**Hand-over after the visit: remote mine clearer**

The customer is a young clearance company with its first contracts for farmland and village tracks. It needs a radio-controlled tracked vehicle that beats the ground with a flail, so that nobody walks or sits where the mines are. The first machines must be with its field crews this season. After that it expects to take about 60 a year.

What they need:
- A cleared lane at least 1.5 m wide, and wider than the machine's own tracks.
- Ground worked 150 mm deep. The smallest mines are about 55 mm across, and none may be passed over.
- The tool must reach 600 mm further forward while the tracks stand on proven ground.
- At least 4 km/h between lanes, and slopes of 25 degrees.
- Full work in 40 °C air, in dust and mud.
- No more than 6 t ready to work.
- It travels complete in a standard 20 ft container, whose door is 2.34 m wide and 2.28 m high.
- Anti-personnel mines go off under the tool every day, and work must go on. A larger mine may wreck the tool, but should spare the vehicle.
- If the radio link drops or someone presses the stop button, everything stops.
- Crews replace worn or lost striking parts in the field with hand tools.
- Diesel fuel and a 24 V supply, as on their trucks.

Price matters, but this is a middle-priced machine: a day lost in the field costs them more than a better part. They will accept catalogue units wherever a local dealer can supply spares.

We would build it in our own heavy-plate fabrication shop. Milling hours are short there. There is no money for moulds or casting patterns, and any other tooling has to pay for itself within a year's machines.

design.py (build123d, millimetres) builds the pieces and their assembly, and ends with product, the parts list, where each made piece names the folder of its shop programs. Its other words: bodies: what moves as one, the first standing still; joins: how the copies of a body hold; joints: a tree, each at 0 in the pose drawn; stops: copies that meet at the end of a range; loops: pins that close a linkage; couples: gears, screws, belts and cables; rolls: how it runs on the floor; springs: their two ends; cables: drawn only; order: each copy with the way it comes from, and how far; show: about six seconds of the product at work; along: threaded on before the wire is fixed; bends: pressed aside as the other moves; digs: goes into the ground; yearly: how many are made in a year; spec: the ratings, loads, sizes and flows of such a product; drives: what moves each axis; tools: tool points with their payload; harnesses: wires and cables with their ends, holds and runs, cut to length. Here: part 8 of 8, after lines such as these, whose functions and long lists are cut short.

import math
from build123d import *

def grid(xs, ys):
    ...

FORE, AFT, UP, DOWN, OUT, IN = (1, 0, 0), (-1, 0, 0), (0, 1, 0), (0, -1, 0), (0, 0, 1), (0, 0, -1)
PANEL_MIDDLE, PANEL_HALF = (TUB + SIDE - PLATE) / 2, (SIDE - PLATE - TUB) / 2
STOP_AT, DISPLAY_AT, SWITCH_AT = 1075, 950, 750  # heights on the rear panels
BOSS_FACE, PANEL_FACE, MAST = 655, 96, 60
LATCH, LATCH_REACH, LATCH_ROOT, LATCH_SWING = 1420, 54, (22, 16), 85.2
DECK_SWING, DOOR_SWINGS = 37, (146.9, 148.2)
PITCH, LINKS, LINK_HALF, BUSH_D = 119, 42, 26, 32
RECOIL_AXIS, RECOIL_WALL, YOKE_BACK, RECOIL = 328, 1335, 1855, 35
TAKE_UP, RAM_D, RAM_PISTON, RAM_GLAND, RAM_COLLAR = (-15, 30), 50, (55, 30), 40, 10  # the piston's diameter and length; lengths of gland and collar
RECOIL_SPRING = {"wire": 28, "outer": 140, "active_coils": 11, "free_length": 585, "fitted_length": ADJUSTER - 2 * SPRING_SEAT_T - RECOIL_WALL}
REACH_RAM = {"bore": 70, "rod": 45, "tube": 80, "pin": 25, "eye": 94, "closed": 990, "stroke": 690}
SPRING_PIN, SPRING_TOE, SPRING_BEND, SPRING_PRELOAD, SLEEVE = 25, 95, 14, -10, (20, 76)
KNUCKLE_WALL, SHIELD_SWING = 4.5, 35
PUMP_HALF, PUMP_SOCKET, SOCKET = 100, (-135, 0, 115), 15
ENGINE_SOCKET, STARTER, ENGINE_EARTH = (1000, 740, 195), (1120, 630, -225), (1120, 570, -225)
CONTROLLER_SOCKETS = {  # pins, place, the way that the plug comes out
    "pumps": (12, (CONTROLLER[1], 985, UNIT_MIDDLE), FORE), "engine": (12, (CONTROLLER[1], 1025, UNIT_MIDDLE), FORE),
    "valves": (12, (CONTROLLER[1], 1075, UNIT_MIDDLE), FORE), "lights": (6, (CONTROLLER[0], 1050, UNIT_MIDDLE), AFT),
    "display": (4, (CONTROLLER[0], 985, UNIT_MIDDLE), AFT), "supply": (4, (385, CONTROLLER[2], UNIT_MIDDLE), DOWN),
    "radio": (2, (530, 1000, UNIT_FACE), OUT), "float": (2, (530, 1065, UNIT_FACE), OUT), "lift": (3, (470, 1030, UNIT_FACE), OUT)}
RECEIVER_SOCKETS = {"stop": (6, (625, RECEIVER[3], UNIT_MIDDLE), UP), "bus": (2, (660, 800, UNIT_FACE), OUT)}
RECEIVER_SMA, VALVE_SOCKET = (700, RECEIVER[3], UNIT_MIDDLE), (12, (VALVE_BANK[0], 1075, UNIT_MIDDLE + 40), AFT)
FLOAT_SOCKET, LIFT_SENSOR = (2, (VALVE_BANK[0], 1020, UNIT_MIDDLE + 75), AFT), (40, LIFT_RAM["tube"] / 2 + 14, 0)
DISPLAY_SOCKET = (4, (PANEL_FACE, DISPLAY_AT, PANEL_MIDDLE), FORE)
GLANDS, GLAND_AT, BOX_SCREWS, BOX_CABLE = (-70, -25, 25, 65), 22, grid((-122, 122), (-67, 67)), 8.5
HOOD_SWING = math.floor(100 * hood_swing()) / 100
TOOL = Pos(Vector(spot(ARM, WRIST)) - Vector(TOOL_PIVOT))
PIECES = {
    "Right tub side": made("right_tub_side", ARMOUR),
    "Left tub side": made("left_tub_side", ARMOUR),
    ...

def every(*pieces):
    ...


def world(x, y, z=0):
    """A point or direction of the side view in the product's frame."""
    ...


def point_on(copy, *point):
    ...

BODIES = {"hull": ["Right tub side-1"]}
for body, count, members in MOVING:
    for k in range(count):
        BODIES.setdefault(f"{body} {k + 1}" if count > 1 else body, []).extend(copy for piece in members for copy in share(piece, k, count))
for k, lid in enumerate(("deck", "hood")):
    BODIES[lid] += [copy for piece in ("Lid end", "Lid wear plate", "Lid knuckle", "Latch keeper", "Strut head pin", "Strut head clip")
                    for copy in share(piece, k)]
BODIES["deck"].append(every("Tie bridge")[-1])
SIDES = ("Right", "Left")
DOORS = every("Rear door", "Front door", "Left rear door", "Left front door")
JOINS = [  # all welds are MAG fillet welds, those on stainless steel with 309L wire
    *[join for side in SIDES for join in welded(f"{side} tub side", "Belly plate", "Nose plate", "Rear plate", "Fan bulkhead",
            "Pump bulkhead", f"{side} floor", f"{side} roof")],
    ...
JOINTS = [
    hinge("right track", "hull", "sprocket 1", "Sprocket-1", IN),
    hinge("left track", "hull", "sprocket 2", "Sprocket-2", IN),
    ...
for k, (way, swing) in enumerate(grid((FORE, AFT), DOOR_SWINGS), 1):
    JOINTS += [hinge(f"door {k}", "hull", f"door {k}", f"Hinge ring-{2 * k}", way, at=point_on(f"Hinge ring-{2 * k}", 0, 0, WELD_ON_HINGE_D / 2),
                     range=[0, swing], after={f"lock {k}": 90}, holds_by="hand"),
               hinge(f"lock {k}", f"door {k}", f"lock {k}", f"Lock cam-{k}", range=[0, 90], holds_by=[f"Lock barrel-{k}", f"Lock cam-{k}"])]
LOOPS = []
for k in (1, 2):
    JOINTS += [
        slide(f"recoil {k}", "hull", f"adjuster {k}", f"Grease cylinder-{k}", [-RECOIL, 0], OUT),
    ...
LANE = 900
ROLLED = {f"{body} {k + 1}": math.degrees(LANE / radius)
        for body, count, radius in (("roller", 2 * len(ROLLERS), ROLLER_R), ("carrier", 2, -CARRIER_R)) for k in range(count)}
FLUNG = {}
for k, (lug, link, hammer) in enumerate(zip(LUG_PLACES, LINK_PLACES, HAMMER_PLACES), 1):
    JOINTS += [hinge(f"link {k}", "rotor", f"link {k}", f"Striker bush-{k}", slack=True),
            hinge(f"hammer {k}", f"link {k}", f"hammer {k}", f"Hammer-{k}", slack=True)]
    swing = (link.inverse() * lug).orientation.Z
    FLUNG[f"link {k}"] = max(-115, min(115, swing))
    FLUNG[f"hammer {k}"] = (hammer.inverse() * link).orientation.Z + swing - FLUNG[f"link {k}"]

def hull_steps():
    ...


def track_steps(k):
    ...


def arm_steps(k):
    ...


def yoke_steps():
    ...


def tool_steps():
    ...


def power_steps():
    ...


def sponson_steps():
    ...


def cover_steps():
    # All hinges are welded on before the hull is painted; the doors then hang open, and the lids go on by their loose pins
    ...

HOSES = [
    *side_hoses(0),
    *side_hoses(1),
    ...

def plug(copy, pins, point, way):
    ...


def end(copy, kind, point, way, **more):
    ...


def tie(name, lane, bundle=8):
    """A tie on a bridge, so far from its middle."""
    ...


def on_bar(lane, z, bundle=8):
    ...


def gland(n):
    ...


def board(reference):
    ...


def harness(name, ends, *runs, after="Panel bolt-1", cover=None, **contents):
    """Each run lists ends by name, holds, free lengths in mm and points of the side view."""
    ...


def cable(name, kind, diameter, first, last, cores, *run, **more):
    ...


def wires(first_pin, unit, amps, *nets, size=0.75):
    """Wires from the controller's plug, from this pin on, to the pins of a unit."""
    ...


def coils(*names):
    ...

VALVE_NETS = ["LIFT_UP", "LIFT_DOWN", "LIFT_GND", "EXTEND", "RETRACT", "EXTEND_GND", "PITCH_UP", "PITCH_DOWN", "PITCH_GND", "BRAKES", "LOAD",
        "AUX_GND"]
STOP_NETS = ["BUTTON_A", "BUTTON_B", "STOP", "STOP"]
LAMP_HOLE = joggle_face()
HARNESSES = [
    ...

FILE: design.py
    harness("Stop cable", {"board": board("J3"), "strip": {"by": "strip", "at": world(215, STOP_AT, PANEL_MIDDLE), "along": world(*AFT)},
                           **{f"t{k}": end("Stop contacts-1", "ferrule", (x, y, -47), IN) for k, (y, x) in enumerate(grid((14, -14), (5, -5)), 1)}},
            ["board", 75, gland(3), 430, (425, 900, 500), (330, 1040, 560), "strip"], *[["strip", 75, f"t{k}"] for k in (1, 2, 3, 4)],
            cables=[{"kind": "4x1.0 cable", "d": BOX_CABLE, "from": "board", "to": "strip",
                     "cores": [[net, str(k), str(k), colour, 0.1]
                             for k, (net, colour) in enumerate(zip(STOP_NETS, ("brown", "blue", "black", "grey")), 1)]}],
            wires=[[net, f"strip.{k}", f"t{k}.1", f"1.0 mm2 {colour}", 0.1]
                    for k, (net, colour) in enumerate(zip(STOP_NETS, ("brown", "blue", "black", "grey")), 1)]),
    cable("Controller supply", "4x1.5 cable", BOX_CABLE, board("J2"), plug("Controller-1", *CONTROLLER_SOCKETS["supply"]),
          [("VALVES", 1, 1, 7), ("GND", 2, 2, 7), ("GND", 3, 3, 1.5), ("LOGIC", 4, 4, 1.5)], 75, gland(2), 87),
    cable("Radio stop cable", "6x0.75 cable", BOX_CABLE, board("J4"), plug("Receiver-1", *RECEIVER_SOCKETS["stop"]),
          [(net, k, k, 0.2) for k, net in enumerate(["COIL_A", "COIL_B", "GND", "LOGIC", "BUTTON_B", "BUTTON_A"], 1)], 75, gland(4), 270,
                  (520, 915, 470), (590, 935, 470)),
    cable("Radio bus", "2x0.5 screened twisted cable", 5.5, plug("Controller-1", *CONTROLLER_SOCKETS["radio"]),
            plug("Receiver-1", *RECEIVER_SOCKETS["bus"]),
          [("CAN_H", 1, 1, 0.05), ("CAN_L", 2, 2, 0.05)], 340, (595, 900, 590)),
    cable("Display cable", "4x0.5 screened twisted cable", 6.2, plug("Controller-1", *CONTROLLER_SOCKETS["display"]),
            plug("Display-1", *DISPLAY_SOCKET),
          [("LOGIC", 1, 1, 0.3), ("GND", 2, 2, 0.3), ("CAN_H", 3, 3, 0.05), ("CAN_L", 4, 4, 0.05)], 200),
    cable("Float cable", "2x0.75 cable", 6, plug("Controller-1", *CONTROLLER_SOCKETS["float"]), plug("Valve bank-1", *FLOAT_SOCKET),
          [("FLOAT", 1, 1, 1), ("FLOAT_GND", 2, 2, 1)], 355, (600, 1055, 570), (740, 1025, 520)),
    cable("Lift sensor cable", "3x0.5 cable", 5.5, plug("Controller-1", *CONTROLLER_SOCKETS["lift"]), end("Lift barrel-1", "M12 3", LIFT_SENSOR, UP),
          [("SENSOR", 1, 1, 0.05), ("LIFT_STROKE", 2, 2, 0.02), ("SENSOR_GND", 3, 3, 0.05)], 280, (470, 1040, 570), (520, 1100, 590), tie("sensor", 0, 5.5),
          385, (740, 1090, 570), (790, 980, 460), tie("lift", 0, 5.5), 285, (790, 820, 460), (810, 850, 520)),
    harness("Valve loom", {"controller": plug("Controller-1", *CONTROLLER_SOCKETS["valves"]), "valves": plug("Valve bank-1", *VALVE_SOCKET)},
            ["controller", 105, tie("valves", 0, 11), 135, "valves"], cover="braid", wires=wires(1, "valves", 1, *VALVE_NETS)),
    harness("Pump loom", {"controller": plug("Controller-1", *CONTROLLER_SOCKETS["pumps"]), "rotor": plug("Rotor pump-1", 4, PUMP_SOCKET, AFT),
                          "travel": plug("Travel pump-1", 8, PUMP_SOCKET, AFT)},
            ["controller", 295, (720, 985, 405), tie("right rear", -6, 11), 465, (1050, 880, 370), tie("right middle", 0, 11), 365,
                    tie("right front", 0, 11)],
            [tie("right front", 0, 11), 295, (1590, 500, 330), "rotor"],
                    [tie("right front", 0, 11), 520, (1700, 490, 350), (1860, 500, 280), "travel"],
            after="Engine bolt-1", cover="braid",
            wires=wires(1, "rotor", 1, *coils("ROTOR_FWD", "ROTOR_REV"))
                    + wires(5, "travel", 1, *coils("RIGHT_FWD", "RIGHT_REV", "LEFT_FWD", "LEFT_REV"))),
    harness("Engine loom", {"controller": plug("Controller-1", *CONTROLLER_SOCKETS["engine"]), "engine": plug("Engine-1", 6, ENGINE_SOCKET, OUT),
                            **{side: end(f"Travel motor-{n}", "M12 3", (0, 0, -97), IN, keyed="by length")
                                    for n, side in enumerate(("right", "left"), 1)}},
            ["controller", 205, (700, 1020, 410), fork := {"at": world(760, 990, 350), "along": world(1, -1, -0.5)}],
            [fork, 150, tie("right rear", 5), 295, (980, 800, 310), "engine"],
            [fork, 660, (760, 800, 365), (620, 540, 368), tie("right low", 0), 580, (370, 400, 300), (340, 250, 150), tie("belly", 0)],
            [tie("belly", 0), 595, (290, 260, -70), (235, 290, 50), "right"], [tie("belly", 0), 425, "left"],
            after="Engine bolt-1", cover="braid",
            wires=wires(1, "engine", 1, "RUN", "START", "ENGINE_GND", "J1939_H", "J1939_L", "CHARGE")
            + wires(7, "right", 0.05, "PICKUP_R", "SPEED_R", "SPEED_R_GND") + wires(10, "left", 0.05, "PICKUP_L", "SPEED_L", "SPEED_L_GND")),
    harness("Light loom", {"controller": {**plug("Controller-1", *CONTROLLER_SOCKETS["lights"]), "fitted_in_place": True},
                           **{unit: end(copy, "M8 3", (0, 0, -depth), IN, keyed="by length")
                              for unit, copy, depth in (("right", "Lamp-1", 24), ("left", "Lamp-2", 24), ("beacon", "Beacon-1", 10))}},
            ["controller", 145, (250, 1050, 480), fork := {"at": world(290, 1090, 520), "along": world(1, 1, 0)}],
            [fork, 200, tie("right roof 1", 0, 5), 415, tie("right roof 2", 0, 5), 395, tie("right roof 3", 0, 5), 195, tie("right lamp", 0, 5), 218,
             tuple(LAMP_HOLE.origin - LAMP_HOLE.z_dir * 25), tuple(LAMP_HOLE.origin), "right"],
            [fork, 280, (290, 1122, 480), (212, 1118, 440), (210, 1118, 405), on_bar(14, 320)],
            [on_bar(14, 320), 400, (300, 1140, 230), (400, 1150, 170), tie("deck", 0, 5), 215, (400, 1150, -10), "beacon"],
                    [on_bar(14, 320), 230, on_bar(14, 100), 240, on_bar(14, -130)],
            [on_bar(14, -130), 725, (196, 1122, -405), (200, 1124, -560), (290, 1122, -610), tie("left roof 1", 0, 5), 415, tie("left roof 2", 0, 5), 395,
                    tie("left roof 3", 0, 5),
             195, tie("left lamp", 0, 5), 218, *[(x, y, -z) for x, y, z in (LAMP_HOLE.origin - LAMP_HOLE.z_dir * 25, LAMP_HOLE.origin)], "left"],
            after="Unit bolt-1", cover="braid",
            wires=[wire for k, unit in enumerate(("right", "left", "beacon"))
                    for wire in wires(2 * k + 1, unit, 0.3, *coils(unit.upper()), size=0.5)]),
    cable("Aerial cable", "RG58 coax", 5, end("Receiver-1", "SMA", tuple(Vector(RECEIVER_SMA) + Vector(UP) * 8), UP),
          end("Aerial-1", "SMA", (0, 0, -MAST - 12), IN, exit=world(*AFT)), [],
          925, (700, 950, 490), (560, 1125, 520), (260, 1130, 480), (200, 1128, 405), on_bar(0, 260, 5), 540, on_bar(0, -260, 5), 400,
                  (206, 1128, -405), (260, 1130, -475), after="Aerial-1"),
]


product = {
    "name": "Tracked demining flail vehicle",
    "yearly": 60,
    "pieces": PIECES,
    "bodies": BODIES,
    "joins": JOINS,  # screws without a lock nut are also set with threadlocker
    "joints": JOINTS,
    "loops": LOOPS,

    "stops": [
        {"joint": "shield", "at": 0, "between": ["Shield buffer-1", "Upper rim-1"]},
        {"joint": "shield", "at": SHIELD_SWING, "between": ["Shield stop-1", "Motor hood-1"]},
        *[{"joint": f"recoil {n}", "at": end, "between": [f"{piece}-{n}", f"Recoil seat-{n}"]} for n in (1, 2)
                for end, piece in ((0, "Recoil nut"), (-RECOIL, "Grease cylinder"))],
        *[{"joint": f"take-up {n}", "at": end, "between": [f"Grease ram-{n}", f"Grease cylinder-{n}"]} for n, end in grid((1, 2), TAKE_UP)],
        *[{"joint": lid.lower(), "at": 0, "between": [f"{lid}-1", "Right tub side-1"]} for lid in ("Deck", "Hood")],
        *[{"joint": f"latch {n}", "at": end, "between": [f"Lid latch-{n}", copy]} for n in (1, 2)
                for end, copy in ((0, "Deck-1"), (LATCH_SWING, f"Latch screw-{n}"))],
        {"joint": "deck", "at": DECK_SWING, "between": ["Deck stop-1", "Right tub side-1"]},
        {"joint": "hood", "at": HOOD_SWING, "between": ["Hood strut tube-1", "Hood strut rod-1"]},
        *[{"joint": f"door {k}", "at": 0, "between": [leaf, f"Lock tab-{k}"]} for k, leaf in enumerate(DOORS, 1)],
        *[{"joint": f"door {k}", "at": swing, "between": [leaf, f"Track shoe-{shoe}"]}  # let down, a door lies on the track
          for k, (leaf, swing, shoe) in enumerate(zip(DOORS, 2 * DOOR_SWINGS, (35, 30, LINKS + 35, LINKS + 30)), 1)],
        *[{"joint": "extension", "at": end, "between": ["Reach rod-1", "Reach barrel-1"]} for end in (0, REACH_RAM["stroke"])],
    ],
    "couples": [
        *[{"follows": f"idler {n}", "drive": f"{side.lower()} track", "between": [f"Idler disc-{2 * n}", f"Sprocket-{n}"],
                "belt": f"Track chain-{n}"} for n, side in enumerate(SIDES, 1)],
        *[{"follows": f"rotor motor {n}", "drive": "rotor", "between": [f"{side} motor wheel-1", f"{side} rotor wheel-1"],
                "belt": f"Drive chain-{n}"} for n, side in enumerate(SIDES, 1)],
    ],
    "springs": [
        *[{"copy": f"Recoil spring-{n}", "from": ["hull", point_on(f"Recoil spring-{n}")],
           "to": [f"adjuster {n}", point_on(f"Recoil spring-{n}", 0, 0, RECOIL_SPRING["fitted_length"])]} for n in (1, 2)],
        *[{"copy": f"{side} shield spring-1", "from": ["tool", point_on(f"Spring sleeve-{2 * n - 1}", 0, 0, SLEEVE[1])],
           "to": ["shield", point_on(f"Spring sleeve-{2 * n}", 0, 0, SLEEVE[1])]} for n, side in enumerate(SIDES, 1)],
    ],
    "bends": [["Spring sleeve-2", "Shield skin-1"], ["Spring sleeve-4", "Shield skin-1"]],  # the springs' front toes ride on the shield in their rubber sleeves
    "drives": [  # lift, extension, pitch and rotor have two cylinders or motors each, and the cylinders' brakes are counterbalance valves
        *[{"joint": f"{side.lower()} track", "by": [f"Travel motor-{n}", f"Drive hub-{n}"], "rated": 5000, "peak": 6000, "speed": 400,
                "brake": True} for n, side in enumerate(SIDES, 1)],
        {"joint": "lift", "by": ["Lift barrel-1", "Lift rod-1"], "rated": 50000, "peak": 55000, "speed": 8, "brake": True},  # 2 x 90 kN on 318 to 340 mm
        {"joint": "extension", "by": ["Reach barrel-1", "Reach rod-1"], "rated": 40000, "peak": 45000, "speed": 80, "brake": True},  # 2 x 40.6 kN, pulling, less the oil lines' push
        {"joint": "pitch", "by": ["Pitch barrel-1", "Pitch rod-1"], "rated": 9000, "peak": 10400, "speed": 10, "brake": True},  # 2 x 35 kN, pushing, on 148 to 189 mm
        {"joint": "rotor", "by": ["Rotor motor-1", "Motor shaft-1"], "rated": 950, "peak": 1230, "speed": 5400},  # 2 x 63 cm3 at 290 and 375 bar, 41:23
        {"joint": "crankshaft", "by": ["Engine-1", "Flywheel-1"], "rated": 800, "peak": 1000, "speed": 13200},
        {"joint": "fan", "by": ["Fan motor-1", "Fan-1"], "rated": 50, "peak": 57, "speed": 15600},  # 19 cm3 at 185 and 210 bar, 52 l/min
    ],
    "tools": [{"on": "Back wall-1", "at": world(*TOOL.position), "payload_kg": 0}],  # the flail, drawn with its own mass, is the payload
    "digs": every("Hammer", "Hammer pin", "Hammer bush", "Hammer nut", "Striker link"),
    "order": [*hull_steps(), *track_steps(0), *track_steps(1), *arm_steps(0), *arm_steps(1), *yoke_steps(), *sponson_steps(), *power_steps(),
              *tool_steps(), *cover_steps()],
    "show": [
        {"move": {"lift": 15, "pitch": 10, "shield": 20}, "seconds": 1.2},
        {"move": {"rotor": 360, **FLUNG, "shield": 0, "extension": 400, "crankshaft": 720, "fan": 720}, "seconds": 1.3},
        {"move": {"rotor": 1080, "lift": 1.4, "pitch": 0, "crankshaft": 1440, "fan": 1440}, "seconds": 1.2, "steady": True},
        {"move": {"rotor": 2520, "roll": LANE, **ROLLED, "lift": 0.5, "extension": 100, "crankshaft": 2880, "fan": 2880}, "seconds": 2.3,
                "steady": True},
    ],
    "rolls": {"along": world(*FORE), "wheels": [["right track", "Sprocket-1"], ["left track", "Sprocket-2"]]},
    "cables": HOSES,
    "harnesses": HARNESSES,
    "spec": {"grams": 5150000, "size": [4130, 2030, 1420], "volts": 24},
}
